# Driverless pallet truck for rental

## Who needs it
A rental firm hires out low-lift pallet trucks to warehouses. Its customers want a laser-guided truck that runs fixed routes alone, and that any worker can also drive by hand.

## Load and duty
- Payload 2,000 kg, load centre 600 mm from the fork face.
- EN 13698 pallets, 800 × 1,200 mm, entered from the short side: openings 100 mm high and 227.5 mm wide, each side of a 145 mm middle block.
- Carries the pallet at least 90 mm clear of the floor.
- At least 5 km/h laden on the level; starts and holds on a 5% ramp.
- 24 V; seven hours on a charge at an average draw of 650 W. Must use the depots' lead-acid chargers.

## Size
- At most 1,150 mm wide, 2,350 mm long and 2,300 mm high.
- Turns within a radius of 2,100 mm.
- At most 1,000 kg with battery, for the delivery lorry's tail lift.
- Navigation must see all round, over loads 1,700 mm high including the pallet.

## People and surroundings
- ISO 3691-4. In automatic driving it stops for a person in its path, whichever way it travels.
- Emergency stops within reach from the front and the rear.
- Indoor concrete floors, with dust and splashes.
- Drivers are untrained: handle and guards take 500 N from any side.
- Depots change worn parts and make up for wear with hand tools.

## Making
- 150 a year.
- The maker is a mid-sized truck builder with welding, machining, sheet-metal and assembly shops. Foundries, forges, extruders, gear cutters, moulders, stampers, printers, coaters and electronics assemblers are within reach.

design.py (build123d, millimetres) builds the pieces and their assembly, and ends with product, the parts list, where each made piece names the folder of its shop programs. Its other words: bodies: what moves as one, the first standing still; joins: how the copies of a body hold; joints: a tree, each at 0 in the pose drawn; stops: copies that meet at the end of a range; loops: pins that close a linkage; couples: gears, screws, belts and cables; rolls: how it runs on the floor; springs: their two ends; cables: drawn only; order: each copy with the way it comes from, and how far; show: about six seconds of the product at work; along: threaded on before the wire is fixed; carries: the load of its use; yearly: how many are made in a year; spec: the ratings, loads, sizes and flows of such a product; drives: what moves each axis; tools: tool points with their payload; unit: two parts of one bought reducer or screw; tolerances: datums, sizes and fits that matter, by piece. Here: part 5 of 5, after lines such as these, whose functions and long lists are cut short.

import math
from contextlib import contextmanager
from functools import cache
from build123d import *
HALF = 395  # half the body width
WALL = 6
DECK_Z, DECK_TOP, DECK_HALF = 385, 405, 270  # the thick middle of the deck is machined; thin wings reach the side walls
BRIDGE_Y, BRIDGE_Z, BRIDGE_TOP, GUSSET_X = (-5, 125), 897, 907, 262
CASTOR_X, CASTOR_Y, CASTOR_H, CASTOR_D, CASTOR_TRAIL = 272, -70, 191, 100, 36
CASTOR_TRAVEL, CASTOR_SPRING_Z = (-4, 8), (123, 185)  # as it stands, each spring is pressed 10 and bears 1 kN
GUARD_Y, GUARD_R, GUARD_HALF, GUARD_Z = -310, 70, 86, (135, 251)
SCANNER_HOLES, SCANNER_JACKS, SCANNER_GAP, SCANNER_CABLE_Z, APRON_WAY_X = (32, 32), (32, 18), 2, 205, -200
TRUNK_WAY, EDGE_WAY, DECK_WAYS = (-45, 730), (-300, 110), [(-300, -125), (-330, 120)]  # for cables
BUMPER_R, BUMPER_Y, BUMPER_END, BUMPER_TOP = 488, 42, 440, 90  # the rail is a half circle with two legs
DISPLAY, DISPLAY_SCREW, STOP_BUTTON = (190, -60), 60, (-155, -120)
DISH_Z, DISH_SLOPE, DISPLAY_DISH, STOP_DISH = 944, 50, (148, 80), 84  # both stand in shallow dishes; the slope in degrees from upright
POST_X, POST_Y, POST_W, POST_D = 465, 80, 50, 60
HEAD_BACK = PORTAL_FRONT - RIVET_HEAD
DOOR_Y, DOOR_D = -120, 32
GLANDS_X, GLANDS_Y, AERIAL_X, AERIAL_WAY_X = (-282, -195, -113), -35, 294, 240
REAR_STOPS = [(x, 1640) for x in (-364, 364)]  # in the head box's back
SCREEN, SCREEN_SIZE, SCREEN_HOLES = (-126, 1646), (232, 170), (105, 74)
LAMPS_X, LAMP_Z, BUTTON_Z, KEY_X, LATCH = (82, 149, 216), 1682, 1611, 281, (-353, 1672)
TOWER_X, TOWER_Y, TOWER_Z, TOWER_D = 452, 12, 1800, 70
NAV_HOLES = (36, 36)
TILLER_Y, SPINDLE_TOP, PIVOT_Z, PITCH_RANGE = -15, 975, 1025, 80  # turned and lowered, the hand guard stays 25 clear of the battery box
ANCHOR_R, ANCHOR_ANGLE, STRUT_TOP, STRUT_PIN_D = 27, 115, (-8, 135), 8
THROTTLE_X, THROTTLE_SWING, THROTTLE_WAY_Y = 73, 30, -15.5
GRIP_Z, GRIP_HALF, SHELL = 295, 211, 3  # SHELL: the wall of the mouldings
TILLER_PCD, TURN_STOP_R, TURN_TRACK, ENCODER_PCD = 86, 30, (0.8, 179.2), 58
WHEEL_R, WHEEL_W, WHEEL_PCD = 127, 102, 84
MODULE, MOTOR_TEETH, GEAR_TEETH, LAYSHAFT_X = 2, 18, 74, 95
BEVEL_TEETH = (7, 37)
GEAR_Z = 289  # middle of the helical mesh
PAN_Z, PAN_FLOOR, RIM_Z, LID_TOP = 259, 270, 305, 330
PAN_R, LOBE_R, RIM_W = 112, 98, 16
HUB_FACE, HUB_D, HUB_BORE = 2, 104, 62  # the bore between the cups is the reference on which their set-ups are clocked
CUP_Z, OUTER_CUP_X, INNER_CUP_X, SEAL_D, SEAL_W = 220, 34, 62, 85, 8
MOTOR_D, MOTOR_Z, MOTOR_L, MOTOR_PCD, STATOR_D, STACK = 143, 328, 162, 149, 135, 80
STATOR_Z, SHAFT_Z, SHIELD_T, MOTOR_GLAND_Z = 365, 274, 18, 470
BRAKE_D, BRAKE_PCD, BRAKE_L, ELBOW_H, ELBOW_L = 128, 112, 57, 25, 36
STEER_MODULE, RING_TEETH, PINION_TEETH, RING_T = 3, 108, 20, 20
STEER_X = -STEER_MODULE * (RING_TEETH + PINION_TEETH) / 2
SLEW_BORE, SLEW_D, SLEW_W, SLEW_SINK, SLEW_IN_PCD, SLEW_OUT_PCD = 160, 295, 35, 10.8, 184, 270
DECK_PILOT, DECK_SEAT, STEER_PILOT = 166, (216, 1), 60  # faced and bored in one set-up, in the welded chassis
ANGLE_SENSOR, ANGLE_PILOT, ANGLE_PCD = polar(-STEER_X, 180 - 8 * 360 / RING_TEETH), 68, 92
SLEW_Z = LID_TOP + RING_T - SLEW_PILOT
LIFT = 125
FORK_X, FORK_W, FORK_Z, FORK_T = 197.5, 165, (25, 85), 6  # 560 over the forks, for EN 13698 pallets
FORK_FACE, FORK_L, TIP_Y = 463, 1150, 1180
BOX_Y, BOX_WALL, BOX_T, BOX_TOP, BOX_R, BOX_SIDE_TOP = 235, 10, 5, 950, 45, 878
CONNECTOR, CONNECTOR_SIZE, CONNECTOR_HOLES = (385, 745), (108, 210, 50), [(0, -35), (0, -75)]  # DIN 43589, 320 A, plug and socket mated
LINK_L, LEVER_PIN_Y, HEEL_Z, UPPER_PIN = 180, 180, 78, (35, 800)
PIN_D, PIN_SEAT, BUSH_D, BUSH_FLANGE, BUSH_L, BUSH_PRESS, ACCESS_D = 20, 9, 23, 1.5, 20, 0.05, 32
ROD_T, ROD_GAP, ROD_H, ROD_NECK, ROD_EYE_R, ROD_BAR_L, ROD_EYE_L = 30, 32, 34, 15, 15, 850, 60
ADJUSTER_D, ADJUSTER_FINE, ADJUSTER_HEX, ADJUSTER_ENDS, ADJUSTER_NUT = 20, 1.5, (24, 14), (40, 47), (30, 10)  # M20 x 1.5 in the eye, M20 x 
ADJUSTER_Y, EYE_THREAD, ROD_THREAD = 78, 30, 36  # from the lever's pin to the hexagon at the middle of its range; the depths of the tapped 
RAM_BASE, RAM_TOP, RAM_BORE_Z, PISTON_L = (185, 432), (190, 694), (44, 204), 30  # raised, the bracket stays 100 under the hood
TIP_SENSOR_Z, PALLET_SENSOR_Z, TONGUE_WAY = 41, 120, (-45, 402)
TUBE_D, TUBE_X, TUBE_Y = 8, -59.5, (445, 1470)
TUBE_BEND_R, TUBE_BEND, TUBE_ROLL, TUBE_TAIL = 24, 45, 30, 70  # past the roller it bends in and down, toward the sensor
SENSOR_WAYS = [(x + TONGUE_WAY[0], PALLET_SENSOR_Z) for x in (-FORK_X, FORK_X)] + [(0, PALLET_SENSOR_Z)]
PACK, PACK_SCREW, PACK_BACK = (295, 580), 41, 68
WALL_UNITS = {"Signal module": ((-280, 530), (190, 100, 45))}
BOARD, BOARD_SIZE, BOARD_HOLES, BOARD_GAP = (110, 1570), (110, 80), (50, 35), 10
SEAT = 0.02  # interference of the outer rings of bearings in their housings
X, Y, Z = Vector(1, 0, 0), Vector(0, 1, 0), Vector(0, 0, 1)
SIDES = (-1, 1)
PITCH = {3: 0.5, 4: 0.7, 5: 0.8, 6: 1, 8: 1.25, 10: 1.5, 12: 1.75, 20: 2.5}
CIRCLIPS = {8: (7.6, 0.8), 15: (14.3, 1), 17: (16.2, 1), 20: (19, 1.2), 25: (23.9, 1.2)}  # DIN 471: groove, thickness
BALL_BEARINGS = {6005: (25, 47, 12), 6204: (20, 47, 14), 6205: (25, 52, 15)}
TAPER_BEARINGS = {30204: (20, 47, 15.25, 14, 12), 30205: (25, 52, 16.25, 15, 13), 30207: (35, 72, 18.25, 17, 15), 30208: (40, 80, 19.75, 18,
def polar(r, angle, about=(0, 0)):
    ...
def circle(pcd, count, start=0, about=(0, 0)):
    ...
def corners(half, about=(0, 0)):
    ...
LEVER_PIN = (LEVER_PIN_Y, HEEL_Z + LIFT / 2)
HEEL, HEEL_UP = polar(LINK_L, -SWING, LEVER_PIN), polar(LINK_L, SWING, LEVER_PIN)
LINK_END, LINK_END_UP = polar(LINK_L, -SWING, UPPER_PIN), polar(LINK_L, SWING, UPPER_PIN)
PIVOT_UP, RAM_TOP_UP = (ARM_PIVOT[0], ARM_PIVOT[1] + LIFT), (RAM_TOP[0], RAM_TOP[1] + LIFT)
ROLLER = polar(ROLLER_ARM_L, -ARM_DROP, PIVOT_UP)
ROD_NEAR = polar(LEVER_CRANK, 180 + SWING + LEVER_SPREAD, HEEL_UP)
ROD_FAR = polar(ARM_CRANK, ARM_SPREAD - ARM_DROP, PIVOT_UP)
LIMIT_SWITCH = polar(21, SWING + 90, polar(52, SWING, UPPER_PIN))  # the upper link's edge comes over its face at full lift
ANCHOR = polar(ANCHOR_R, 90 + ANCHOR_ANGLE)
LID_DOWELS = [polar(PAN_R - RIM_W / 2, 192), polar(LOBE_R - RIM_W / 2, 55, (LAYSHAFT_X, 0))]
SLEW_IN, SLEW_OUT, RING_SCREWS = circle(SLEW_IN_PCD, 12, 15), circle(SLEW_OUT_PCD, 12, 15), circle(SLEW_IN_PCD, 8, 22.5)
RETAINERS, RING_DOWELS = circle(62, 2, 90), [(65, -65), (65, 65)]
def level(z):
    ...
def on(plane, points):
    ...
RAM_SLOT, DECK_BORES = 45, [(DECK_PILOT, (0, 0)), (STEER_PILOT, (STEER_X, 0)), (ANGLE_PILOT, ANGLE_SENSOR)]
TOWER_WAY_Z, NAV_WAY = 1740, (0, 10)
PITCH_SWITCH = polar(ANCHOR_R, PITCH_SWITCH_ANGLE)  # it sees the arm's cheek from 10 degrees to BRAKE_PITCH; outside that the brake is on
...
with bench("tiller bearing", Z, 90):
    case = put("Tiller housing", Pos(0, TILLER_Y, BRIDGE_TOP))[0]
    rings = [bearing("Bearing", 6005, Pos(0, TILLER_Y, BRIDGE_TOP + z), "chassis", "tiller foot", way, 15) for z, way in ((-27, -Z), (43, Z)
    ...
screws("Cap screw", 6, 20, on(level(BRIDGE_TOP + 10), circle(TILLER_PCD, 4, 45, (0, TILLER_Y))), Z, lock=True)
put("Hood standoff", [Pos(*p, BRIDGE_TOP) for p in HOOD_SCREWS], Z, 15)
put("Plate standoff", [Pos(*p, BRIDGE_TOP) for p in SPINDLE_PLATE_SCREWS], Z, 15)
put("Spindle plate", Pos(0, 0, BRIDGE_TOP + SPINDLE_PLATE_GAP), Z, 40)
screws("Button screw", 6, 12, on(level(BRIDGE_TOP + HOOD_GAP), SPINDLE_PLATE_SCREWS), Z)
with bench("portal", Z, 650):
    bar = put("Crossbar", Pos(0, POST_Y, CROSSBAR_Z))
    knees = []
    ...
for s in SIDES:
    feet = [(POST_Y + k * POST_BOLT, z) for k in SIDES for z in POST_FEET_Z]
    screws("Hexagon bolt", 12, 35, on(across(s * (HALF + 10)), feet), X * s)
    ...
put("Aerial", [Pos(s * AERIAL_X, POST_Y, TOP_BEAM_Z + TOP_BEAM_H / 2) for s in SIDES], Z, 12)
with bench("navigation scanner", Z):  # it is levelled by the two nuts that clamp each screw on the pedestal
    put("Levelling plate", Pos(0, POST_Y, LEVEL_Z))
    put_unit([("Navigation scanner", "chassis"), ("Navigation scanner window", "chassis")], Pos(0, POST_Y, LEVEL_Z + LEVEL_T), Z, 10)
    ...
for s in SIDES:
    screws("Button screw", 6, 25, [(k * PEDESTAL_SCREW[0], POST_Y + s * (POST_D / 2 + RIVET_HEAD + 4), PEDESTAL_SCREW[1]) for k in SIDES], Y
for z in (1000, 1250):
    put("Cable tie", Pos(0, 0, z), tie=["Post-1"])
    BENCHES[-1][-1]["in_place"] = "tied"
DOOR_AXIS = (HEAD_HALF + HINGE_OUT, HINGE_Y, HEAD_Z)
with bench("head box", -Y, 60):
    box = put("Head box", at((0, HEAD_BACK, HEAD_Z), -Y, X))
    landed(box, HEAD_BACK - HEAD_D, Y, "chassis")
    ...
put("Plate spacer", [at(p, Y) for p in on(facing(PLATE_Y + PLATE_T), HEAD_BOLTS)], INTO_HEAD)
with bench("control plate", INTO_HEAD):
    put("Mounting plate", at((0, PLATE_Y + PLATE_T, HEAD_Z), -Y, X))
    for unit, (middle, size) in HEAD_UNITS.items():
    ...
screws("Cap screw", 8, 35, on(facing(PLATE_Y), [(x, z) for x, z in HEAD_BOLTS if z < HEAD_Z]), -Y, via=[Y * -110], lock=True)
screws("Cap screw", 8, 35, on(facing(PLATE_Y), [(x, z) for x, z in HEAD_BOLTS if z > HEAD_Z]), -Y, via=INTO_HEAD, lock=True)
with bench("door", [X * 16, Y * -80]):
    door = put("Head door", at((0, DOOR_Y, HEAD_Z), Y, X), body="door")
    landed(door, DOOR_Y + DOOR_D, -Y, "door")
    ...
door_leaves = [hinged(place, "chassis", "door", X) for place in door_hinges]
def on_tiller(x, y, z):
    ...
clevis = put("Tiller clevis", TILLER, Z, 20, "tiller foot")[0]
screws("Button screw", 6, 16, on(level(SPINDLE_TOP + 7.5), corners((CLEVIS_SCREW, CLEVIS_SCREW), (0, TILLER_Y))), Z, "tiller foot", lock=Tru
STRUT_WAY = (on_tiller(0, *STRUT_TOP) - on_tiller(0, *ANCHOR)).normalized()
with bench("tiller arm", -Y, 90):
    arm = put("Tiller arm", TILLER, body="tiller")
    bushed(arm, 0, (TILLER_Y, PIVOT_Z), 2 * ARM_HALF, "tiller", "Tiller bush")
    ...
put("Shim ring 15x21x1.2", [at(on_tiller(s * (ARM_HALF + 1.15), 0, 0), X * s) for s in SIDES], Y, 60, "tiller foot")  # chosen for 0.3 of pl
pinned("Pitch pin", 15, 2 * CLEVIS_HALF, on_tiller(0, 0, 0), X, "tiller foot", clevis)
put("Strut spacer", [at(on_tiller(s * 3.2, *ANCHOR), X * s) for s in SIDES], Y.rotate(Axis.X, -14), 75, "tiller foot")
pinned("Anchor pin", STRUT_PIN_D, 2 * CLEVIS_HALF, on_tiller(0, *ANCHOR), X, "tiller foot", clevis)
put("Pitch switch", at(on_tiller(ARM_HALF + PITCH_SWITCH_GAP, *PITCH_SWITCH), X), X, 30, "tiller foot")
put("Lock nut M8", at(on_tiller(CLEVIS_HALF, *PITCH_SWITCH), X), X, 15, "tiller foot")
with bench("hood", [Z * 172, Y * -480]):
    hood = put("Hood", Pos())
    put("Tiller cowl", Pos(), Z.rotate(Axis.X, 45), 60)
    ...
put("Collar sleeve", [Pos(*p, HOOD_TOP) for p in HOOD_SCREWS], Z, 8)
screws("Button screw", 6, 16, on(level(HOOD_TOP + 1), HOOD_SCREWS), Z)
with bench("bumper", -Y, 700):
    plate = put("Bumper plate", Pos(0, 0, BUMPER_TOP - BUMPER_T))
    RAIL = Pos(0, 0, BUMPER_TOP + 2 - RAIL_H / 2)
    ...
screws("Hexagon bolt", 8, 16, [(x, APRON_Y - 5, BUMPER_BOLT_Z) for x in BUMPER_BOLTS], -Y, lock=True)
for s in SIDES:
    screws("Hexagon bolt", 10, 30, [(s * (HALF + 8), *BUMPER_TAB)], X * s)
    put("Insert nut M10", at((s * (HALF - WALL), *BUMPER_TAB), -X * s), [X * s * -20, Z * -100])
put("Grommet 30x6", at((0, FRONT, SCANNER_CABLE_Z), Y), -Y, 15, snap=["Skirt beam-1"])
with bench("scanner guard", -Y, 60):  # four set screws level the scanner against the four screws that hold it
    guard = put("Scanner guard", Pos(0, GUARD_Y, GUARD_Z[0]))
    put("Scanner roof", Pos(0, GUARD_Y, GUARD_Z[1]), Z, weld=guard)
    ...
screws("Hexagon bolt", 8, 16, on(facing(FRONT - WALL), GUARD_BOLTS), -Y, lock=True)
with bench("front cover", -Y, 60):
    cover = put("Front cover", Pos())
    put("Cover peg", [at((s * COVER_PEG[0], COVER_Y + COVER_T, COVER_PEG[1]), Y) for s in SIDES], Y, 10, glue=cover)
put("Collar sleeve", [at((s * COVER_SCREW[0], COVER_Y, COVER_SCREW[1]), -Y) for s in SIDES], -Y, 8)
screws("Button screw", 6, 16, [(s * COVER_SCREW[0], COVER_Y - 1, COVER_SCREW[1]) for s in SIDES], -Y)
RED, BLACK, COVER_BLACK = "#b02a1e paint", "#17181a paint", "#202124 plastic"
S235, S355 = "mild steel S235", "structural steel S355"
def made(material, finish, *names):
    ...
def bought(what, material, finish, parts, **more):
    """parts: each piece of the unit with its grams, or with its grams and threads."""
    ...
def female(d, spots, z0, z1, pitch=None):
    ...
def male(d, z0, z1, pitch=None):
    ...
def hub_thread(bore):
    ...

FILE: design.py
def hinge(name, on_body, moves, point, axis=X, **more):
    return {"name": name, "type": "hinge", "on": on_body, "moves": moves, "at": list(point), "axis": list(axis), **more}


def loop(a, b, point):
    return {"between": [a, b], "at": list(point), "axis": list(X)}


AXIS, M22 = [(0, 0)], male(22, 0, -14, 1)
CASTOR = "sprung swivel castor, top plate 102 x 84, 100 x 40 polyurethane, 400 kg, travel 12, compression spring 9 x 66 x 72, 100 N/mm"
PIECES = {
    **made(S235, RED, "Right side wall", "Left side wall", "Right deck wing", "Left deck wing", "Skirt beam", "Apron", "Bridge", "Bridge gusset", "Castor plate", "Castor rib", "Cable tube",
           "Scanner guard", "Scanner roof", "Guard ear", "Box shell", "Box floor", "Battery shelf", "Battery lid", "Tiller arm"),
    **made(S355, RED, "Deck", "Bulkhead", "Lever lug", "Hanger lug", "Cylinder lug", "Box front wall", "Heel plate", "Link bracket", "Cylinder bracket", "Fork blade", "Steering stop"),
    **made("cast steel", RED, "Right corner foot", "Left corner foot", "Fork tip"),
    **made("alloy steel 42CrMo4", BLACK, "Lift lever", "Roller arm"),  # the foundry quenches and tempers them before they are reamed
    **made("cast steel", BLACK, "Upper link"),
    **made(S355, BLACK, "Push rod", "Rod eye", "Gearbox lid", "Motor housing"),
    **made(S235, BLACK, "Bumper plate", "Bumper bracket", "Bumper tab", "Toe guard", "Post", "Post knee", "Top beam", "Crossbar", "Beam cap", "Post standoff", "Post foot",
           "Tower bracket", "Scanner pedestal", "Levelling plate", "Spindle plate"),
    **made("steel DC01", BLACK, "Head box", "Head door", "Land strip"),
    **made(S235, "zinc steel", "Battery clamp", "Grip bar"),
    **made("galvanised steel DX51D", "zinc steel", "Castor shim"),
    **made("stainless steel 304", "stainless steel", "Bumper rail"),
    **made("aluminium 5052-H32", "aluminium", "Power panel", "Mounting plate"),
    **made("aluminium 6061-T6", "aluminium", "Tiller housing", "Gearbox cover", "Motor shield"),
    **made("aluminium A356", RED, "Tiller clevis"),
    **made("cast iron", "dark grey paint", "Gearbox housing"),
    **made("case-hardening steel 16MnCr5", "steel", "Helical gear", "Motor pinion"),
    **made("steel C45", "steel", "Ring gear", "Steering pinion", "Motor shaft", "Tiller spindle", "Layshaft spacer", "Wheel spacer", "Slewing spacer"),
    **made("alloy steel 42CrMo4", "steel", "Wheel shaft"),
    **made("alloy steel 42CrMo4", "blackened steel", "Link pin", "Heel pin", "Arm pin", "Roller axle", "Rod pin", "Adjusting screw", "Pitch pin", "Anchor pin", "Strut pin"),
    **made("ABS", COVER_BLACK, "Hood", "Front cover", "Cover peg", "Tiller cowl"),
    **made("PA12", "#0e0e10 plastic", "Key cup"),
    **made("PA6-GF30", "#0e0e10 plastic", "Hand guard front", "Hand guard back"),
    **made("PC-ABS", "#b02a1e plastic", "Tiller shroud", "Tiller head"),
    **made("acetal (POM)", "black plastic", "Strut spacer"),
    **made("FR4", "green", "Lamp board"),

    **{name: {"bought": standard} for name, standard in BOUGHT_SCREWS.items()},
    "Tie rod with thread lock": {"bought": "ROD M5x190"}, "Insert nut M5": {"bought": "ISO7040 M5"},
    "Nut M6": {"bought": "ISO4032 M6"}, "Insert nut M10": {"bought": "ISO7040 M10"}, "Insert nut M12": {"bought": "ISO7040 M12"}, "Clinch nut M4": {"bought": "CLINCH M4"},
    "Thin nut M20": {"bought": "ISO4035 M20"}, "Thin nut M20x1.5": {"bought": "ISO4035 M20x1.5"},
    "Set screw M4x8": {"bought": "ISO4026 M4x8"}, "Set screw M5x8": {"bought": "ISO4026 M5x8"}, "Tapping screw": {"bought": "TAPPING 4.2x16"}, "Dowel 6x20": {"bought": "ISO2338 6x20"},
    **{f"Rivet nut M{d}": {"bought": f"blind rivet nut M{d}, flat head, sheet 3-5.5, steel", "material": "steel", "finish": "zinc steel", "threads": female(d, AXIS, thread - length, -length)}
       for d, (_, _, length, thread) in RIVET_NUTS.items()},
    **bought("hardened dowel pin 8 m6 x 18, steel, ISO 8734", "hardened steel", "ground steel", {"Dowel 8x18": 7}),
    **{f"Bearing {n} {part} ring": {"bought": f"BEARING {n}"} for n in BALL_BEARINGS for part in ("outer", "inner")},
    **{f"Taper bearing {n} {part}": {"bought": f"taper roller bearing {n}, {d} x {outer} x {t}", "material": "bearing steel 100Cr6", "finish": "ground steel"}
       for n, (d, outer, t, _, _) in TAPER_BEARINGS.items() for part in ("cup", "cone")},
    **{f"Circlip {d}": {"bought": f"shaft circlip DIN 471 {d} x {t}", "material": "spring steel", "finish": "blackened spring steel"} for d, (_, t) in CIRCLIPS.items()},
    **{f"Key {size}": {"bought": f"parallel key DIN6885 A {size.replace('x', ' x ')}, steel C45", "material": "steel C45", "finish": "steel"} for size in ("5x5x20", "6x6x20", "8x7x45", "10x8x40")},
    **bought("flanged composite bush 20 x 23 x 16.5, flange 30", "mild steel strip with sintered bronze and PTFE lining", "tin-plated steel", {"Pivot bush": 16}),
    **bought("flanged composite bush 20 x 23 x 21.5, flange 30", "mild steel strip with sintered bronze and PTFE lining", "tin-plated steel", {"Long pivot bush": 20}),
    **bought("wrapped composite bush 20 x 23 x 20", "mild steel strip with sintered bronze and PTFE lining", "tin-plated steel", {"Rod bush": 15}),
    **bought("flanged composite bush 15 x 17 x 9, flange 23", "mild steel strip with sintered bronze and PTFE lining", "tin-plated steel", {"Tiller bush": 5}),
    **bought("slotted spring pin ISO 8752 5 x 30, heavy duty", "spring steel", "oiled spring steel", {"Spring pin": 2.8}),
    **{f"Shim ring {size}": {"bought": f"shim ring DIN 988 {size.replace('x', ' x ')}", "material": "steel", "finish": "steel"} for size in ("15x21x1.2", "20x28x0.5", "20x28x1.2", "35x45x0.5", "42x52x0.5")},
    **bought("large washer DIN 440 M8, 28 x 3", "steel", "zinc steel", {"Large washer M8": 13}),
    **bought("large or penny washer ISO7093 M5, 15 x 1, zinc steel", "steel", "zinc steel", {"Large washer M5": 1.2}),
    **bought("wave spring washer for bearing 6204, 46.6 x 39.2 x 0.6, 90 N", "spring steel", "bright steel", {"Wave washer": 2.3}, flexible=True),
    **bought("cable tie 4.8 x 370, nylon, 220 N", "PA66", "black plastic", {"Cable tie": 2.5}, flexible=True),
    **bought("slotted lock nut KM6, M30 x 1.5, self-locking", "steel", "blackened steel", {"Shaft nut": (43, female(30, AXIS, 0, 7, 1.5))}),
    **bought("panel nut M22 x 1", "brass", "nickel", {"Panel nut M22": (7, female(22, AXIS, 0, 4, 1))}),
    **{f"Lock nut M{d}": {"bought": f"lock nut M{d} x 1", "material": "brass", "finish": "nickel", "grams": 4, "threads": female(d, AXIS, 0, 4, 1)} for d in (8, 12, 16, 18)},
    **bought("lock nut M20 x 1.5", "brass", "nickel", {"Lock nut M20": (9, female(20, AXIS, 0, 5, 1.5))}),
    **bought("lock nut M25 x 1.5", "PA6", "black plastic", {"Lock nut M25": (3, female(25, AXIS, 0, 6, 1.5))}),

    **bought("cable gland M25 x 1.5, IP68", "PA6", "black plastic", {"Cable gland": (18, male(25, 0, -10, 1.5))}),
    **bought("swivelling elbow cable gland M25 x 1.5, IP68", "PA6", "black plastic", {"Elbow gland": (30, male(25, 0, -6, 1.5))}),
    **bought("screw plug DIN908 M12x1.5, steel, hexagon socket 6", "steel", "zinc steel", {"Drain plug": (13, male(12, 0, -12, 1.5))}),
    **bought("sealing ring DIN 7603 A 12 x 15.5 x 1.5", "copper", "copper", {"Sealing ring": 1}),
    **bought("elbow breather with splash baffle, M12 x 1.5 taper thread", "brass", "brass", {"Breather": (60, male(12, 0, -12, 1.5))}),
    **bought("screw plug DIN 906 M12 x 1.5, taper thread, hexagon socket 6", "steel", "zinc steel", {"Filler plug": (7, male(12, 0, -10, 1.5))}),
    **bought(f"hexagon standoff M6 x {COVER_GAP}, male-female", "steel", "zinc steel", {"Cover standoff": (75, male(6, 0, -8) + female(6, AXIS, COVER_GAP, COVER_GAP - 18))}),
    **bought(f"hexagon standoff M6 x {HOOD_GAP}, male-female", "steel", "zinc steel", {"Hood standoff": (25, male(6, 0, -8) + female(6, AXIS, HOOD_GAP, HOOD_GAP - 18))}),
    **bought(f"hexagon standoff M6 x {SPINDLE_PLATE_GAP}, male-female", "steel", "zinc steel", {"Plate standoff": (22, male(6, 0, -8) + female(6, AXIS, SPINDLE_PLATE_GAP, SPINDLE_PLATE_GAP - 18))}),
    **bought("hexagon standoff M3 x 10, male-female", "brass", "nickel", {"Board standoff": (2, male(3, 0, -6) + female(3, AXIS, BOARD_GAP, 2))}),
    **bought("collar sleeve 6.4 x 9 x 4, collar 16", "steel", "blackened steel", {"Collar sleeve": 2.3}),
    **bought("spacer sleeve 18 x 8.4 x 6", "aluminium", "aluminium", {"Plate spacer": 3}),
    **{f"Grommet {hole}x{wall}": {"bought": f"rubber grommet, hole {hole}, wall {wall}", "material": "rubber", "finish": "black rubber"}
       for hole, wall in ((20, 6), (20, 8), (20, 10), (30, 6), (44, 6), (44, 10))},
    **{name: {"bought": f"sealing membrane grommet, hole 16, wall 2, for a {d} mm cable", "material": "rubber EPDM", "finish": "black rubber"} for name, d in (("Grommet 16x2", 6), ("Aerial grommet", 3))},
    "Blind grommet": {"bought": f"closed rubber grommet, hole {ACCESS_D}, wall {WALL}", "material": "rubber", "finish": "black rubber"},
    **bought("self-adhesive EPDM foam strip 8 x 5, soft, cut to length", "foam", "black rubber", {"Door seal": 14}),
    **bought("rotary shaft seal 60 x 85 x 8, type A, nbr", "rubber NBR", "black rubber", {"Wheel shaft seal": 40}),
    **bought("rotary shaft seal 25 x 40 x 7, type A, nbr", "rubber NBR", "black rubber", {"Motor shaft seal": 12}),
    **bought("O-ring 161 x 3, nbr", "rubber NBR", "black rubber", {"Cover O-ring": 4.5}),
    **bought("torque hinge 50 x 40 with a stop at 100 degrees, 5 N m", "stainless steel 304", "stainless steel", {"Hinge fixed leaf": 34, "Hinge moving leaf": 22}),
    **bought("quarter-turn cam latch with escutcheon, M22, with detent and stops", "zinc", "#b9bab4 paint",
             {"Latch body": (160, male(22, 0, -20, 1)), "Latch spindle": (45, female(5, AXIS, -LATCH_REACH - 2.8, 11 - LATCH_REACH)), "Latch cam": 14}),

    **bought("drive wheel 254 x 102, polyurethane on cast iron, 1600 kg", "cast iron", "dark grey paint", {"Drive wheel centre": 6800}),
    **bought("drive wheel 254 x 102, polyurethane on cast iron, 1600 kg", "polyurethane", "#8a4a22 rubber", {"Drive tyre": 2500}),
    **bought("load roller 85 x 105, polyurethane on steel, 1200 kg", "polyurethane on steel", "#b5701f rubber", {"Load roller": 1500}),
    **bought(CASTOR, "steel", "zinc steel", {"Castor head": 720, "Castor slider": 550, "Castor fork": 620}),
    **bought(CASTOR, "spring steel", "black paint", {"Castor spring": 450}),
    **bought(CASTOR, "polyurethane", "#b5701f rubber", {"Castor wheel": 850}),
    **bought("spiral bevel reducer set 7:37, case hardened and lapped, 600 N m", "steel", "steel", {"Bevel pinion": 540, "Crown wheel": 2200}),
    **bought("frameless induction motor 135 x 80, 24 V, 1.5 kW, 2700 rpm, 5.5 N m, 28 N m peak", "electrical steel and copper", "copper", {"Traction stator": 7200, "Traction rotor": 2700}),
    **bought("spring-applied brake 23 N m, 24 V, bore 20, 128 x 57, flange", S235, "zinc steel", {"Brake body": (3200, female(4, circle(ENCODER_PCD, 2), BRAKE_L, BRAKE_L - 10)), "Brake disc": 255}),
    **bought("hollow shaft encoder, bore 12, two channels, 24 V", "aluminium", "black plastic", {"Motor encoder": 110, "Motor encoder hub": (35, hub_thread(12))}),
    **bought("hollow shaft absolute encoder, bore 25, CAN, 24 V", "aluminium", "black plastic", {"Tiller encoder": 100, "Tiller encoder hub": (55, hub_thread(25))}),
    **bought("bolted crossed roller bearing 160 x 295 x 35, static 173 kN", "bearing steel", "ground steel",
             {"Slewing bearing outer ring": 6546, "Slewing bearing inner ring": (4854, female(10, SLEW_IN, SLEW_W, 0))}),
    **bought("planetary gear motor 80 mm, 24 V, 300 W, 40:1, 70 rpm, 32 N m, with absolute encoder", "steel", "dark grey paint",
             {"Steering gear motor": 5800, "Steering output shaft": (330, female(8, AXIS, -STEER_NOSE - 27.5, -STEER_NOSE - 8.5))}),
    **bought("multi-turn absolute slewing encoder with pinion, module 3, 20 teeth, two channels, PL d, 24 V", "aluminium", "aluminium", {"Steering encoder": 520}),
    **bought("multi-turn absolute slewing encoder with pinion, module 3, 20 teeth, two channels, PL d, 24 V", "steel", "steel", {"Steering encoder pinion": 320}),
    **bought("hydraulic cylinder 50/30 x 130, single acting, eyes for 20 mm pins, 200 bar, with stroke encoder", "steel", "grey paint", {"Cylinder barrel": 2900}),
    **bought("hydraulic cylinder 50/30 x 130, single acting, eyes for 20 mm pins, 200 bar, with stroke encoder", "steel, hard chromed", "chrome", {"Cylinder rod": 1750}),
    **bought("hydraulic power pack 24 V 1.5 kW, 4.5 l/min, relief 140 bar, check and lowering valves, 1.2 l tank", "steel", "dark grey paint",
             {"Power pack": (11500, [{"male": False, "d": 10, "pitch": 1.5, "from": [s * PACK_SCREW, PACK_BACK, 0], "to": [s * PACK_SCREW, PACK_BACK - 20, 0]} for s in SIDES])}),
    **bought("gas spring with eyes 8/18, stroke 40, length 150, 500 N", "steel", "black paint", {"Gas spring tube": 75, "Gas spring rod": 35}),

    **bought("traction battery 24 V 240 Ah, lead-acid, 12 cells in a steel tray", "lead-acid cells in steel", "dark grey paint", {"Battery": 200000}),
    **bought("AC traction motor controller 24 V 275 A, CAN, with brake output", "aluminium", "black plastic", {"Traction controller": 2100}),
    **bought("steering motor controller 24 V 50 A, CAN", "aluminium", "black plastic", {"Steering controller": 750}),
    **bought("contactor 24 V 250 A, 450 A for a minute, with mirror contact and coil suppressor", "plastic and copper", "grey plastic", {"Line contactor": 480, "Safety contactor": 480, "Pump contactor": 480}),
    **bought("fuse holder with 250 A main fuse and 15 A logic fuse", "plastic and copper", "white plastic", {"Fuse holder": 170}),
    **bought("fuse holder with 60 A fuse", "plastic and copper", "white plastic", {"Steering fuse": 90}),
    **bought("fuse holder with 125 A fuse", "plastic and copper", "white plastic", {"Pump fuse": 110}),
    **bought("two-channel safety relay 24 V, four force-guided contacts of 6 A, with feedback loop, PL e", "plastic", "yellow plastic", {"Safety relay": 240}),
    **bought("relay 24 V 30 A on a terminal base", "plastic and copper", "grey plastic", {"Key relay": 110}),
    **bought("safe input and output module 24 V 4 W, CANopen Safety, PL d", "plastic", "yellow plastic", {"Signal module": 600}),
    **bought("battery connector DIN 43589, 24 V 320 A, keyed plug and socket", "plastic and copper", "black plastic", {"Battery connector": 1100}),
    **bought("horn 24 V 1.5 A", "steel", "black paint", {"Horn": 230}),
    **bought("fanless vehicle computer 24 V 40 W", "aluminium", "aluminium", {"Vehicle computer": 1700}),
    **bought("isolated DC/DC converter 24 V to 24 V, 200 W", "aluminium", "aluminium", {"Logic converter": 620}),
    **bought("two-channel safety controller 24 V 6 W, PL d", "plastic", "yellow plastic", {"Safety controller": 480}),
    **bought("Wi-Fi client with Ethernet switch 24 V 8 W", "aluminium", "dark blue paint", {"Radio and switch": 400}),
    **bought("Wi-Fi stub aerial, M10 x 1 panel stud", "plastic", "black plastic", {"Aerial": (18, male(10, 0, -8, 1))}),
    **bought("touch screen 10 inch, 24 V 10 W", "plastic", "#b4b5b2 plastic", {"Touch screen": (850, female(4, corners(SCREEN_HOLES), 0, 7))}),
    **bought("touch screen 10 inch, 24 V 10 W", "glass", "#39424e plastic", {"Touch screen glass": 120}),
    **{f"{colour} lamp": {"bought": f"signal lamp 22 mm, {colour.lower()} LED 24 V", "material": "PC", "finish": f"{tint} plastic", "grams": 20, "threads": M22}
       for colour, tint in (("Blue", "#2a8fe0"), ("Green", "#7fe8c0"), ("Yellow", "#f2d437"))},
    **bought("push button 22 mm, 24 V", "plastic", "#33352f plastic", {"Push button": (25, M22)}),
    **bought("key switch 22 mm, 24 V", "zinc", "#55585a paint", {"Key switch": (50, M22)}),
    **bought("key selector switch 22 mm, two positions, one make and one positive-opening break contact, 24 V", "zinc", "#55585a paint", {"Mode key switch": (55, M22)}),
    **bought("emergency stop button 22 mm, two break contacts, 24 V", "plastic", "#b01818 plastic", {"Stop button": (55, M22)}),
    **bought("rubber hand grip for a 22 mm bar, 90 long", "rubber", "black rubber", {"Hand grip": 35}),
    **bought("belly switch M16 with pad, 24 V", "plastic", "black plastic", {"Belly switch": (45, male(16, 0, -11, 1))}),
    **bought("butterfly throttle, Hall, sprung to its middle, with keys for lift, lower and horn, for a 22 mm bar, 5 V", "plastic", "black plastic",
             {"Throttle": (40, [{"male": False, "d": 4, "pitch": 0.7, "from": [-19, 0, 5.5], "to": [-11, 0, 5.5]}]), "Throttle wing": 15}),
    **bought("inductive proximity switch M8, range 2 mm, 24 V", "brass", "nickel", {"Pitch switch": (10, male(8, 0, 30, 1))}),
    **bought("inductive proximity switch M12, range 3 mm, 24 V", "brass", "nickel", {"Proximity switch": (20, male(12, 0, 30, 1))}),
    **bought("photoelectric sensor M18, 24 V", "brass", "nickel", {name: (35, male(18, 0, 30, 1)) for name in ("Fork tip sensor", "Pallet sensor")}),
    **bought("battery and hour display 24 V, CAN", "plastic", "#4a4d50 plastic", {"Battery display": (150, female(4, [(s * DISPLAY_SCREW, 0) for s in SIDES], 0, 10))}),
    **bought("signal tower 70 mm, three LED tiers, 24 V 3 W", "PC", "#1c2a24 plastic", {"Tower body": (260, male(20, 0, -16, 1.5))}),
    **bought("signal tower 70 mm, three LED tiers, 24 V 3 W", "PC", "#35e89a plastic", {"Tower green lens": 60}),
    **bought("signal tower 70 mm, three LED tiers, 24 V 3 W", "PC", "#d5e2da plastic", {"Tower amber lens": 45, "Tower red lens": 45}),
    **bought("navigation laser scanner, 360 degrees, 30 m, 24 V 10 W", "aluminium", "#3b5586 paint", {"Navigation scanner": (900, female(5, corners(NAV_HOLES), 0, 12))}),
    **bought("navigation laser scanner, 360 degrees, 30 m, 24 V 10 W", "PC", "#3a1418 plastic", {"Navigation scanner window": 150}),
    **bought("safety laser scanner, 190 degrees, PL d, 24 V 8 W", "aluminium", "yellow paint", {"Safety scanner": (1000, female(5, corners(SCANNER_HOLES), 0, -12))}),
    **bought("safety laser scanner, 190 degrees, PL d, 24 V 8 W", "PC", "#0c0c0e plastic", {"Safety scanner window": 150}),
    **bought("safety contact edge 22 x 38, self-adhesive, cut to length", "rubber EPDM", "#2b2c2d rubber", {"Safety edge": 1200}),
}
PIECES["Adjusting screw"]["threads"] = male(ADJUSTER_D, 0, -ADJUSTER_ENDS[0], ADJUSTER_FINE) + male(ADJUSTER_D, ADJUSTER_HEX[1], ADJUSTER_HEX[1] + ADJUSTER_ENDS[1])
for name, pitch, mouth, depth in (("Rod eye", ADJUSTER_FINE, ROD_EYE_L, -EYE_THREAD), ("Push rod", PITCH[ADJUSTER_D], 0, ROD_THREAD)):
    PIECES[name]["threads"] = [{"male": False, "d": ADJUSTER_D, "pitch": pitch, "from": [0, mouth, 0], "to": [0, mouth + depth, 0]}]

RAM_STROKE = RAM_L - math.dist(RAM_BASE, RAM_TOP)
JOINTS = [
    hinge("steering", "chassis", "drive unit", (0, 0, SLEW_Z + SLEW_W / 2), Z, range=[-90, 90]),  # the gearbox lid meets the steering stops 3 degrees further on
    hinge("steering pinion", "chassis", "steering pinion", (STEER_X, 0, DECK_Z), Z),
    hinge("encoder pinion", "chassis", "encoder pinion", (*ANGLE_SENSOR, DECK_Z), Z),
    hinge("traction", "drive unit", "drive wheel", (48, 0, WHEEL_R)),
    hinge("layshaft", "drive unit", "layshaft", (LAYSHAFT_X, 0, GEAR_Z), Z),
    hinge("motor shaft", "drive unit", "motor shaft", (0, 0, STATOR_Z), Z),
    hinge("cylinder swing", "chassis", "cylinder", (0, *RAM_BASE)),
    {"name": "lift", "type": "slide", "on": "cylinder", "moves": "piston", "at": [0, *RAM_TOP_UP], "axis": list(RAM_WAY), "range": [-round(RAM_STROKE, 1), 0]},
    hinge("heel", "left lever", "forks", (-FORK_X, *HEEL_UP)),
    hinge("tiller turn", "chassis", "tiller foot", (0, TILLER_Y, BRIDGE_TOP), Z, range=[-90, 90], holds_by="hand"),
    hinge("tiller pitch", "tiller foot", "tiller", on_tiller(0, 0, 0), range=[0, PITCH_RANGE], holds_by="hand"),  # let go, it is held upright by its gas spring
    hinge("spring eye", "tiller foot", "spring rod", on_tiller(0, *ANCHOR)),
    {"name": "gas spring", "type": "slide", "on": "spring rod", "moves": "spring tube", "at": list(on_tiller(0, *STRUT_TOP)), "axis": list(STRUT_WAY), "range": [-38, 1]},
    hinge("battery lid", "forks", "battery lid", LID_AXIS, -Y, range=[0, 100], holds_by=lid_leaves[0]),
    hinge("latch", "door", "latch", (LATCH[0], DOOR_Y, LATCH[1]), Y, range=[0, 90], holds_by=["Latch body-1", "Latch spindle-1"]),
    hinge("door", "chassis", "door", DOOR_AXIS, Z, range=[0, 100], after={"latch": 90}, holds_by=door_leaves[0]),
]
LOOPS = [loop("piston", "forks", (0, *RAM_TOP_UP)), loop("right lever", "forks", (FORK_X, *HEEL_UP)), loop("spring tube", "tiller", on_tiller(0, *STRUT_TOP))]
for s, side in SIDE_NAMES.items():
    x = s * FORK_X
    JOINTS += [hinge(f"{side} lever", "chassis", f"{side} lever", (x, *LEVER_PIN)), hinge(f"{side} link", "chassis", f"{side} link", (x, *UPPER_PIN)),
               hinge(f"{side} rod", f"{side} lever", f"{side} rod", (x, *ROD_NEAR)), hinge(f"{side} roller arm", "forks", f"{side} roller arm", (x, *PIVOT_UP)),
               hinge(f"{side} roller", f"{side} roller arm", f"{side} roller", (x, *ROLLER)),
               {"name": f"{side} castor spring", "type": "slide", "on": "chassis", "moves": f"{side} castor slider", "at": [s * CASTOR_X, CASTOR_Y, sum(CASTOR_SPRING_Z) / 2],
                "axis": list(Z), "range": list(CASTOR_TRAVEL)},  # it drops toward its lower stop only over a dip in the floor
               hinge(f"{side} castor", f"{side} castor slider", f"{side} castor", (s * CASTOR_X, CASTOR_Y, CASTOR_SPRING_Z[0] - 10), Z),
               hinge(f"{side} castor wheel", f"{side} castor", f"{side} castor wheel", (s * CASTOR_X, CASTOR_Y + CASTOR_TRAIL, CASTOR_D / 2)),
               hinge(f"{side} throttle", "tiller", f"{side} throttle", on_tiller(s * (THROTTLE_X + 17), 0, GRIP_Z), range=[-THROTTLE_SWING, THROTTLE_SWING], holds_by="hand")]
    LOOPS += [loop(f"{side} link", "forks", (x, *LINK_END_UP)), loop(f"{side} rod", f"{side} roller arm", (x, *ROD_FAR))]


def cable(d, colour, *route):
    """A cable along straight runs with bends of 3 d or more. A body's name holds for the corners that follow it."""
    body, bends, through = "chassis", [], []
    for item in route:
        if isinstance(item, str):
            body = item
        else:
            bends.append((body, Vector(item)))
    ways = [(b - a).normalized() for (_, a), (_, b) in zip(bends, bends[1:])]
    for (body, corner), before, after in zip(bends, ways[:1] + ways, ways + ways[-1:]):
        setback = 3.2 * d * math.tan(math.radians(before.get_angle(after)) / 2)
        for point, way in ((corner - before * setback, before), (corner + after * setback, after))[setback < 0.5:]:
            through.append([body, [round(v, 1) for v in point], [round(v, 3) for v in way]])
    return {"d": d, "finish": f"{colour} rubber", "through": through}


# Supply rails
#   24 V power: battery, 240 Ah -> 320 A connector -> 250 A fuse -> line contactor -> safety contactor, all 50 mm2. It gives 80 A in steady running, and
#     435 A for seconds: traction controller 275 A; 125 A fuse -> pump contactor, 110 A, 25 mm2; 60 A fuse -> steering controller, 50 A, 6 mm2.
#   24 V key: 15 A fuse, ahead of the contactors -> key relay, whose coil the hood's key switch feeds -> key inputs of both motor controllers, safety relay,
#     and trunk 1 -> logic converter, 8 A -> computer, safety controller, signal module, radio, screen, scanners, lamp board. Its return: battery minus.
#   5 V, 50 mA: the signal module's sensor supply -> the tiller's cable -> throttles.
#   Rear stop buttons and the door's mode key: safety controller. Front stop button, safety scanner, safety edge, belly switch, pitch switch, steering encoder
#     and the motor encoder's second output: signal module, then trunk 3 to the safety controller.
#   The mode key has a make and a break contact, each with its own lead and test pulse; if they disagree, the truck stops. It changes the mode only at rest.
#     Manual: the scanner is muted, and the pitch switch is the dead man's brake. Automatic: the scanner guards, and a tiller that leaves upright stops the truck.
#   Safety controller -> trunk 3 -> the signal module's safe outputs -> safety relay. Two of its contacts feed the coils of the line contactor and the safety
#     contactor, whose mirror contacts it reads back; the third lies in series with the brake, the fourth with the lowering valve, which is shut when dead.
#     Any stop cuts all three drives, closes the brake and holds the load.
# Drivers and inputs
#   Traction motor: traction controller, three 16 mm2 cores. Its encoder: the controller's socket. Brake and lowering valve: the controller's outputs, through the safety relay.
#   Steering motor and its own encoder: steering controller. Pump motor: pump contactor. That contactor's coil and the horn: the traction controller's outputs.
#   Throttles and their keys, tiller encoder, stroke encoder, limit switch, fork tip sensors, pallet sensor and display: signal module.
#   CAN: computer -> trunk 2 -> traction controller -> steering controller and signal module. Navigation scanner, screen and safety controller: computer.
#   Aerials: radio. Signal towers, door lamps and buttons: lamp board. The computer learns the mode from the safety controller.
TRUNK_Y, TRUNK_Z = TRUNK_WAY
PLUG_X, PLUG_TOP, PLUG_LOW = BOX_T - HALF + 19, CONNECTOR[1] + LIFT + CONNECTOR_SIZE[1] / 2, CONNECTOR[1] + LIFT - CONNECTOR_SIZE[1] / 2
CABLES = [  # power
    cable(13, "red", "forks", (-270, 413, 897), (-270, 413, 1045), (PLUG_X, 405, 1045), (PLUG_X, 405, PLUG_TOP)),
    cable(13, "black", "forks", (270, 413, 897), (270, 413, 1045), (-150, 365, 1045), (PLUG_X, 365, 1045), (PLUG_X, 365, PLUG_TOP)),
    cable(13, "red", "forks", (PLUG_X, 405, PLUG_LOW), (PLUG_X, 405, 685), (-338, 284, 685), (-338, 284, 840), (-338, 160, 840),
          "chassis", (-338, 120, 640), (-338, 20, 625), (-325, -200, 625), (-200, -208, 596), (-5, -208, 598), (9, -148, 640)),
    cable(13, "black", "forks", (PLUG_X, 365, PLUG_LOW), (PLUG_X, 365, 712), (-353, 281, 712), (-353, 281, 840), (-353, 160, 840),
          "chassis", (-353, 120, 660), (-353, 20, 650), (-345, -176, 660), (-260, -176, 734), (-182, -176, 734)),
    cable(13, "red", (81, -148, 635), (88, -182, 665), (101, -182, 705), (101, -170, 737)),
    cable(13, "red", (74, -167, 742), (31, -167, 742)),
    cable(13, "red", (-1, -167, 742), (-48, -176, 734)),
    cable(9, "red", (4, -170, 747), (4, -192, 790), (191, -192, 790), (191, -192, 680), (191, -148, 638)),
    cable(9, "red", (149, -148, 638), (150, -172, 670), (154, -172, 700), (154, -167, 737)),
    cable(9, "red", (181, -167, 742), (PACK[0] - 20, -167, 742), (PACK[0] - 20, -60, 748), (PACK[0] - 20, 61, 748)),
    cable(9, "black", (PACK[0] + 20, 61, 748), (PACK[0] + 20, -195, 748), (225, -205, 812), (-176, -205, 805), (-176, -180, 740)),
    cable(9, "red", (4, -170, 737), (10, -185, 705), (38, -185, 620), (46, -185, 520), (56, -148, 473)),
    cable(5, "red", (14, -148, 472), (-10, -170, 490), (-70, -175, 520), (-99, -162, 540)),
    cable(5, "black", (-176, -182, 728), (-192, -178, 690), (-192, -174, 590), (-181, -162, 548)),
    *[cable(7.5, "orange", "drive unit", (dx, MOTOR_D / 2 + ELBOW_H + dy, 500), (dx, MOTOR_D / 2 + ELBOW_H + dy, 650), "chassis", (x + 60, 20, 740), (x, -50, 835), (x, -176, 835), (x, -176, 740))
      for x, dx, dy in ((-145, -4.4, 0), (-115, 2.2, 3.9), (-85, 2.2, -3.9))],
    cable(9, "black", (-230, 0, 600), (-275, 0, 600), (-275, -154, 570), (-215, -178, 570), (-160, -162, 548)),
    cable(14, "black", (PACK[0] - 71, 137, 580), (170, 137, 580), (105, 185, 480), (40, 185, 480)),  # hydraulic hose DN6
]
CABLES += [  # key circuit
    cable(4, "red", (45, -140, 630), (45, -160, 612), (134, -168, 606), (134, -168, 505), (168, -156, 500), (168, -138, 488)),
    cable(4, "black", (202, -138, 442), (202, -165, 425), (-228, -160, 428), (-228, -160, 690), (-182, -180, 730)),
    cable(5, "red", (-193, -161, 868), (-193, -135, 866), (225, -135, 860), (238, -165, 700), (238, -165, 505), (202, -156, 500), (202, -138, 488)),
    cable(3, "red", (176, -138, 488), (176, -162, 498), (108, -162, 514), (108, -148, 532)),
    cable(3, "red", (168, -138, 442), (168, -156, 436), (-120, -176, 440), (-120, -160, 476)),
    cable(3, "red", (176, -138, 442), (176, -160, 442), (-60, -182, 448), (-60, -191, 612), (-92, -191, 612), (-92, -180, 612)),
]
CABLES += [  # coils, brake, valve, horn and the motors' encoders
    cable(4, "yellow", (100, -148, 588), (100, -160, 600), (112, -160, 662), (100, -150, 670), (100, -150, 680)),
    cable(4, "yellow", (62, -148, 588), (62, -154, 606), (26, -154, 662), (22, -150, 680)),
    cable(5, "black", "drive unit", (0, -40, 565), (0, -40, 640), "chassis", (4, -82, 620), (4, -82, 538), (4, -172, 538), (64, -172, 532), (64, -148, 532)),
    cable(4, "black", (72, -148, 588), (72, -174, 592), (-20, -174, 614), (-87, -174, 614)),
    cable(5, "grey", "drive unit", (0, -19, 591), (0, -19, 660), "chassis", (14, -88, 640), (14, -88, 540), (14, -194, 540), (-105, -194, 570), (-105, -180, 615)),
    cable(5, "grey", (-222, 0, 648), (-258, 0, 648), (-258, -90, 490), (-258, -154, 481), (-168, -154, 481)),
    cable(4, "black", (PACK[0] - 20, 25, 580), (PACK[0] - 20, -92, 560), (60, -96, 520), (14, -96, 520), (14, -182, 520), (92, -182, 520), (92, -148, 532)),
    cable(4, "black", (86, -148, 588), (86, -183, 586), (-20, -183, 606), (-87, -176, 608)),
    cable(4, "black", (165, -150, 680), (165, -150, 668), (130, -200, 650), (-20, -196, 640), (-87, -174, 626)),
    cable(4, "black", (150, -130, 568), (130, -172, 576), (20, -172, 576), (-20, -168, 620), (-87, -170, 620)),
    cable(4, "grey", (-125, -174, 610), (-125, -174, 500), (-125, -160, 485)),
]


def socket_x(k):
    return WALL_UNITS["Signal module"][0][0] - 70 + 7 * k


for k, (head, foot) in enumerate((([(-228, -8, 1548), (-282, GLANDS_Y, 1548)], [(-310, TRUNK_Y - 9, TRUNK_Z - 5), (-300, -135, 690), (-300, -140, 540), (-280, -205, 432), (120, -205, 432), (188, -138, 442)]),
                                  ([(-195, -20, 1632), (-195, GLANDS_Y, 1560)], [(-300, TRUNK_Y, TRUNK_Z + 10), (-262, -135, 715), (-240, -210, 640), (-143, -178, 621)]),
                                  ([(60, -42, 1668), (60, -42, 1590), (-113, GLANDS_Y, 1590)], [(-300, TRUNK_Y + 9, TRUNK_Z - 5), (-222, 60, 715), (-222, 100, 492), (-222, 160, 492)]))):
    x, y, z = -442 + 2 * k, 2 + 17 * k, 1376 - 7 * k  # the three trunks hang under the head box, behind the hand on the tiller, and run down the left post
    hang = [(GLANDS_X[k], GLANDS_Y, z + 48), (GLANDS_X[k], 20 + 35 * k, z)] if k else [(GLANDS_X[k], GLANDS_Y, z)]
    CABLES.append(cable(16, "black", *head, *hang, (-350, y, z + 4), (x, y + 4, 1440 - 6 * k), (*TRUNKS[k], 1310),
                        (*TRUNKS[k], 930), (TRUNKS[k][0], *foot[0][1:]), *foot))


def to_module(d, k, *route, colour="grey", drop=600):
    """A lead that comes from the height drop to socket k of the signal module."""
    x, y = socket_x(k), 135 - 5 * (k % 3)
    return cable(d, colour, *route, "chassis", (x, y, drop), (x, y, 492), (x, 160, 492))


TILLER_SPLICE = on_tiller(12, 18.5, GRIP_Z - 10)  # the leads of belly switch and throttles join the tiller's cable here
CABLES += [
    cable(3, "grey", "tiller", on_tiller(0, -4, 314), on_tiller(12, 18.5, 304), TILLER_SPLICE),
    to_module(6, 13, "tiller", TILLER_SPLICE, on_tiller(12, 18.5, 250), on_tiller(0, 17, 20), "tiller foot", on_tiller(0, 17, -6), on_tiller(-1.8, 0, -32),
              on_tiller(-1.8, 0, -200), "chassis", (-120, 90, 740), (-150, 112, 672), (-200, 130, 660)),
    to_module(3, 12, "tiller foot", on_tiller(68, *PITCH_SWITCH), on_tiller(80, *PITCH_SWITCH), on_tiller(80, 48, -26), on_tiller(3.5, 48, -26), on_tiller(3.5, 0, -28), on_tiller(3.5, 0, -210),
              "chassis", (-115, 82, 733), (-146, 102, 662), (-205, 126, 650)),
    to_module(5, 11, on_tiller(-24, 0, -163), on_tiller(-55, 0, -163), (-128, 102, 735), (-154, 121, 682), (-208, 122, 670)),
    to_module(4, 10, (145, *LIMIT_SWITCH), (110, *LIMIT_SWITCH), (70, 140, 760), (-110, 140, 735), (-155, 140, 685), (-215, 140, 675)),
    to_module(4, 14, "cylinder", (-30, 186, 640), (-70, 186, 640), "chassis", (-110, 148, 630), (-200, 148, 625)),
    to_module(5, 15, "drive unit", (-6, 18, 591), (-6, 18, 665), "chassis", (-90, 110, 650), (-190, 140, 612)),
    to_module(5, 16, (ANGLE_SENSOR[0] - 29, ANGLE_SENSOR[1], 440), (socket_x(16), ANGLE_SENSOR[1], 440), drop=440),
    to_module(5, 9, (*DISPLAY, DISH_Z - 16), (*DISPLAY, 880), (110, -95, 880), (-250, -95, 880), (-280, 60, 760)),
    to_module(5, 8, (*STOP_BUTTON, DISH_Z - 40), (*STOP_BUTTON, 880), (-270, -70, 865), (-290, 70, 760)),
    to_module(5, 7, (78, -148, 532), (78, -170, 524), (3, -170, 526), (3, -94, 526), (-262, -94, 460), drop=452, colour="yellow"),
    to_module(4, 6, (-135, -180, 615), (-135, -190, 575), (-245, -194, 520), (-275, -110, 440), drop=440),
    cable(6, "grey", (0, GUARD_Y + 64, SCANNER_CABLE_Z), (0, -222, SCANNER_CABLE_Z), (APRON_WAY_X, -222, SCANNER_CABLE_Z), (APRON_WAY_X, -170, SCANNER_CABLE_Z),
          (*DECK_WAYS[0], 270), (*DECK_WAYS[0], 450), (socket_x(5), 120, 450), (socket_x(5), 125, 492), (socket_x(5), 160, 492)),
    cable(4, "grey", (-500, BUMPER_END, 72), (-500, 458, 72), (-440, 458, 72), (-440, 229, 72), (-380, 229, 72), (-340, 229, EDGE_WAY[1]), (EDGE_WAY[0], 229, EDGE_WAY[1]), (EDGE_WAY[0], 150, EDGE_WAY[1]), (*DECK_WAYS[1], 200), (*DECK_WAYS[1], 470), (socket_x(4), 160, 488)),
]
for k, (x, z) in enumerate(SENSOR_WAYS):
    fork, tube, tip, bend = x - TONGUE_WAY[0], TUBE_Z + LIFT, TIP_SENSOR_Z + LIFT, TUBE_Y[1] + TUBE_BEND_R * math.tan(math.radians(TUBE_BEND / 2))
    start = [(fork, 1578, tip), (fork, bend + math.hypot(TUBE_X, tube - tip), tip), (fork + TUBE_X, bend, tube), (fork + TUBE_X, TUBE_Y[0] - 10, tube),
             (x, TONGUE_WAY[1], tube - 20), (x, TONGUE_WAY[1], z + LIFT)] if x else [(0, FORK_FACE - 34.5, z + LIFT)]
    loop_x = -314 + 6 * k
    CABLES.append(to_module(4, k, "forks", *start, (x, 224, z + LIFT), (x, 224, 400 + 10 * k), (loop_x, 224, 400 + 10 * k), (loop_x, 224, 750), (-326, 224, 818 + 6 * k), (-326, 150 - 8 * k, 818 + 6 * k), (-322, 135 - 8 * k, 620), drop=560))
for s, (x, z) in zip(SIDES, REAR_STOPS):
    CABLES += [
        cable(3, "grey", "tiller", *[on_tiller(s * u, y, GRIP_Z + v) for u, y, v in ((THROTTLE_X, THROTTLE_WAY_Y, 0), (50, THROTTLE_WAY_Y, 0), (38, -28, 4), (18, -28, 12), (15, -10, 17), (14, 14, 14))],
              on_tiller(8, 20, GRIP_Z + 8), TILLER_SPLICE),
        cable(6, "black", (s * TOWER_X, TOWER_Y, 1784), (s * TOWER_X, TOWER_Y, TOWER_WAY_Z), (s * 340, TOWER_Y, TOWER_WAY_Z), (s * 340, -8, 1620), (BOARD[0] + s * 20, -8, 1620), (BOARD[0] + s * 20, 16, 1600)),
        cable(3, "black", (220 + s * 15, 20, 1765), (220 + s * 15, 20, 1780), (s * AERIAL_WAY_X, 20, 1795), (s * AERIAL_WAY_X, POST_Y, 1795), (s * AERIAL_X, POST_Y, 1850), (s * AERIAL_X, POST_Y, 1887)),
        cable(5, "yellow", (x, HEAD_BACK - 40, z), (x, -58, z), (s * 300, -58, 1650), (60 + s * 30, -58, 1650), (60 + s * 30, -35, 1675)),
    ]
CABLES += [
    cable(6, "black", (0, 29, 1995), (*NAV_WAY, 1995), (*NAV_WAY, 1790), (-110, NAV_WAY[1], 1790), (-110, NAV_WAY[1], 1770)),
    cable(6, "red", (-150, 10, 1609), (-150, 10, 1630)),
    cable(5, "red", (-99, 16, 1560), (20, 16, 1560), (58, 20, 1560)),
    cable(5, "red", (-99, 8, 1590), (30, 8, 1600), (30, 8, 1665)),
    cable(5, "grey", (-74, 0, 1640), (190, 0, 1640), (200, 4, 1655)),
    cable(5, "grey", (-74, 0, 1680), (6.5, 0, 1680)),
    cable(4, "grey", (-74, 22, 1634), (20, 22, 1615), (58, 20, 1585)),
    cable(6, "grey", "door", (-60, -84, 1590), (-60, -62, 1560), (360, -72, 1500), "chassis", (345, -30, 1575), (200, -48, 1625), (-90, -58, 1640), (-90, -20, 1640)),
]
for k, (x, z) in enumerate((x, z) for z in (LAMP_Z, BUTTON_Z) for x in LAMPS_X):
    y = -68 + 2 * k
    CABLES.append(cable(3, "blue", "door", (x, -80, z), (x, y, z), (x + 25, y, 1575 - 4 * k), (350, y, 1575 - 4 * k), "chassis", (330, -10, 1500), (BOARD[0] - 30 + 10 * k, 0, 1505), (BOARD[0] - 30 + 10 * k, 18, 1536)))
for s in SIDES:  # the two channels of the mode key
    x, z = KEY_X + 4 * s, 1548 - 2 * s
    CABLES.append(cable(3, "yellow", "door", (x, -80, BUTTON_Z), (x, -54, BUTTON_Z), (x + 25, -54, z), (350, -54, z), "chassis", (330, -20, 1504 + 2 * s), (240, -30, 1560 + 2 * s),
                        (60 + 16 * s, -50, 1630), (60 + 16 * s, -50, 1678), (60 + 16 * s, -35, 1678)))


def held(*features, datums=()):
    return {"general": "ISO 2768-mK", **({"datums": [list(p) for p in datums]} if datums else {}), "features": [feature for group in features for feature in group]}


def dowelled(spots, z):
    return [{"at": [*p, z], "position": 0.04} for p in spots]


def bored(d, point, position, size="JS7"):
    """A fine-bored seat about its axis; JS7 on a bore that is drawn SEAT under its bearing is N7."""
    return [{"at": list(point), "d": d, "size": size, "position": position, "ra": 1.6}]


def faced(point, place):
    return [{"at": list(point), "place": place}]


RIM_SPOT = polar(PAN_R - RIM_W / 2, 110)
TOLERANCES = {  # the seats, dowels and faces that set the bearings' fits and the meshes
    "Gearbox housing": held(dowelled(LID_DOWELS, RIM_Z - 6), bored(52 - SEAT, (LAYSHAFT_X, 0, CUP_Z + 7), 0.03), bored(72 - SEAT, (INNER_CUP_X + 8, 0, WHEEL_R), 0.03),
                            bored(80 - SEAT, (OUTER_CUP_X - 8, 0, WHEEL_R), 0.03), bored(HUB_BORE, ((OUTER_CUP_X + INNER_CUP_X) / 2, 0, WHEEL_R), 0.03, "H7"),
                            bored(SEAL_D, (HUB_FACE + SEAL_W / 2, 0, WHEEL_R), 0.05, "H8"), datums=[(*RIM_SPOT, RIM_Z), *on(level(RIM_Z - 6), LID_DOWELS)]),
    "Gearbox lid": held(dowelled(LID_DOWELS, 6), dowelled(RING_DOWELS, LID_TOP - RIM_Z - 6), bored(47 - SEAT, (LAYSHAFT_X, 0, 6), 0.03), bored(40, (0, 0, 4), 0.03, "H7"),
                        bored(52 - SEAT, (0, 0, MOTOR_Z - RIM_Z - 7), 0.03), datums=[(*RIM_SPOT, 0), *on(level(6), LID_DOWELS)]),
    "Ring gear": held(dowelled(RING_DOWELS, 6)),
    "Deck": held([{"at": [x + d / 2, y, 10], "size": "H8", "position": 0.08} for d, (x, y) in DECK_BORES], faced((DECK_SEAT[0] / 2 - 4, 0, DECK_SEAT[1]), 0.025),
                 datums=[(DECK_SEAT[0] / 2 - 4, 0, DECK_SEAT[1]), *[(x + d / 2, y, 10) for d, (x, y) in DECK_BORES[:2]]]),
}

product = {
    "name": "Autonomous pallet truck",
    "yearly": 150,
    "pieces": PIECES,

    "bodies": BODIES,
    "joins": JOINS,
    "joints": JOINTS,
    "loops": LOOPS,
    "couples": [
        {"follows": "layshaft", "drive": "traction", "ratio": -BEVEL_TEETH[1] / BEVEL_TEETH[0], "between": ["Bevel pinion-1", "Crown wheel-1"], "unit": True},
        {"follows": "motor shaft", "drive": "layshaft", "ratio": -GEAR_TEETH / MOTOR_TEETH, "between": ["Motor pinion-1", "Helical gear-1"]},
        {"follows": "steering pinion", "drive": "steering", "ratio": -RING_TEETH / PINION_TEETH, "between": ["Steering pinion-1", "Ring gear-1"]},
        {"follows": "encoder pinion", "drive": "steering", "ratio": -RING_TEETH / PINION_TEETH, "between": ["Steering encoder pinion-1", "Ring gear-1"]},
    ],
    "stops": [{"joint": "tiller pitch", "at": angle, "between": ["Tiller arm-1", "Anchor pin-1"]} for angle in (0, PITCH_RANGE)]
    + [{"joint": "tiller turn", "at": angle, "between": ["Dowel 8x18-1", "Tiller housing-1"]} for angle in (-90, 90)]
    + [{"joint": "lift", "at": -round(RAM_STROKE, 1), "between": ["Cylinder rod-1", "Cylinder barrel-1"]}]
    + [{"joint": f"{side} castor spring", "at": end, "between": [f"Castor slider-{k + 1}", f"Castor head-{k + 1}"]} for k, side in enumerate(SIDE_NAMES.values()) for end in CASTOR_TRAVEL],
    "springs": [{"copy": f"Castor spring-{k + 1}", "from": ["chassis", [s * CASTOR_X, CASTOR_Y, CASTOR_SPRING_Z[1]]], "to": [f"{side} castor slider", [s * CASTOR_X, CASTOR_Y, CASTOR_SPRING_Z[0]]]}
                for k, (s, side) in enumerate(SIDE_NAMES.items())],
    "drives": [
        {"joint": "traction", "by": ["Traction stator-1", "Traction rotor-1"], "rated": 115, "peak": 560, "speed": 750, "brake": True},
        {"joint": "steering", "by": ["Steering gear motor-1", "Steering output shaft-1"], "rated": 150, "peak": 300, "speed": 60},
        {"joint": "lift", "by": ["Cylinder barrel-1", "Cylinder rod-1"], "rated": 25000, "peak": 27400, "speed": 35, "brake": True},
    ],
    "tools": [{"on": "Fork blade-2", "at": [FORK_X, FORK_FACE + 600, FORK_Z[1] + LIFT], "payload_kg": 2000}],
    "carries": [{"on": ["Fork blade-1", "Fork blade-2"], "newtons": 19620}],
    "rolls": {"along": [0, -1, 0], "driven_by": "traction",
              "wheels": [["traction", "Drive tyre-1"]] + [[f"{side} {wheel}", f"{piece}-{k + 1}"] for k, side in enumerate(SIDE_NAMES.values())
                                                         for wheel, piece in (("roller", "Load roller"), ("castor wheel", "Castor wheel"))]},
    "tolerances": TOLERANCES,
    "cables": CABLES,
    "order": BENCHES[0],
    "show": [
        {"move": {"lift": -round(RAM_STROKE, 1)}, "seconds": 1.2},
        {"move": {"traction": -270}, "seconds": 1.2},
        {"move": {"lift": 0}, "seconds": 1.2},
        {"move": {"traction": 180}, "seconds": 1.4},
        {"move": {"steering": 70, "tiller turn": 40, "tiller pitch": 50}, "seconds": 1},
        {"move": {"steering": 0, "tiller turn": 0, "tiller pitch": 0}, "seconds": 1},
    ],
    "spec": {"grams": 835000, "volts": 24, "watts": 650, "run_hours": 7,
             "loads": [{"in": "Gearbox cover-1", "bar": 0.5}, {"in": "Cylinder barrel-1", "bar": 190}]},  # the gearbox's leak test, and the cylinder's proof test at a third over the relief
}
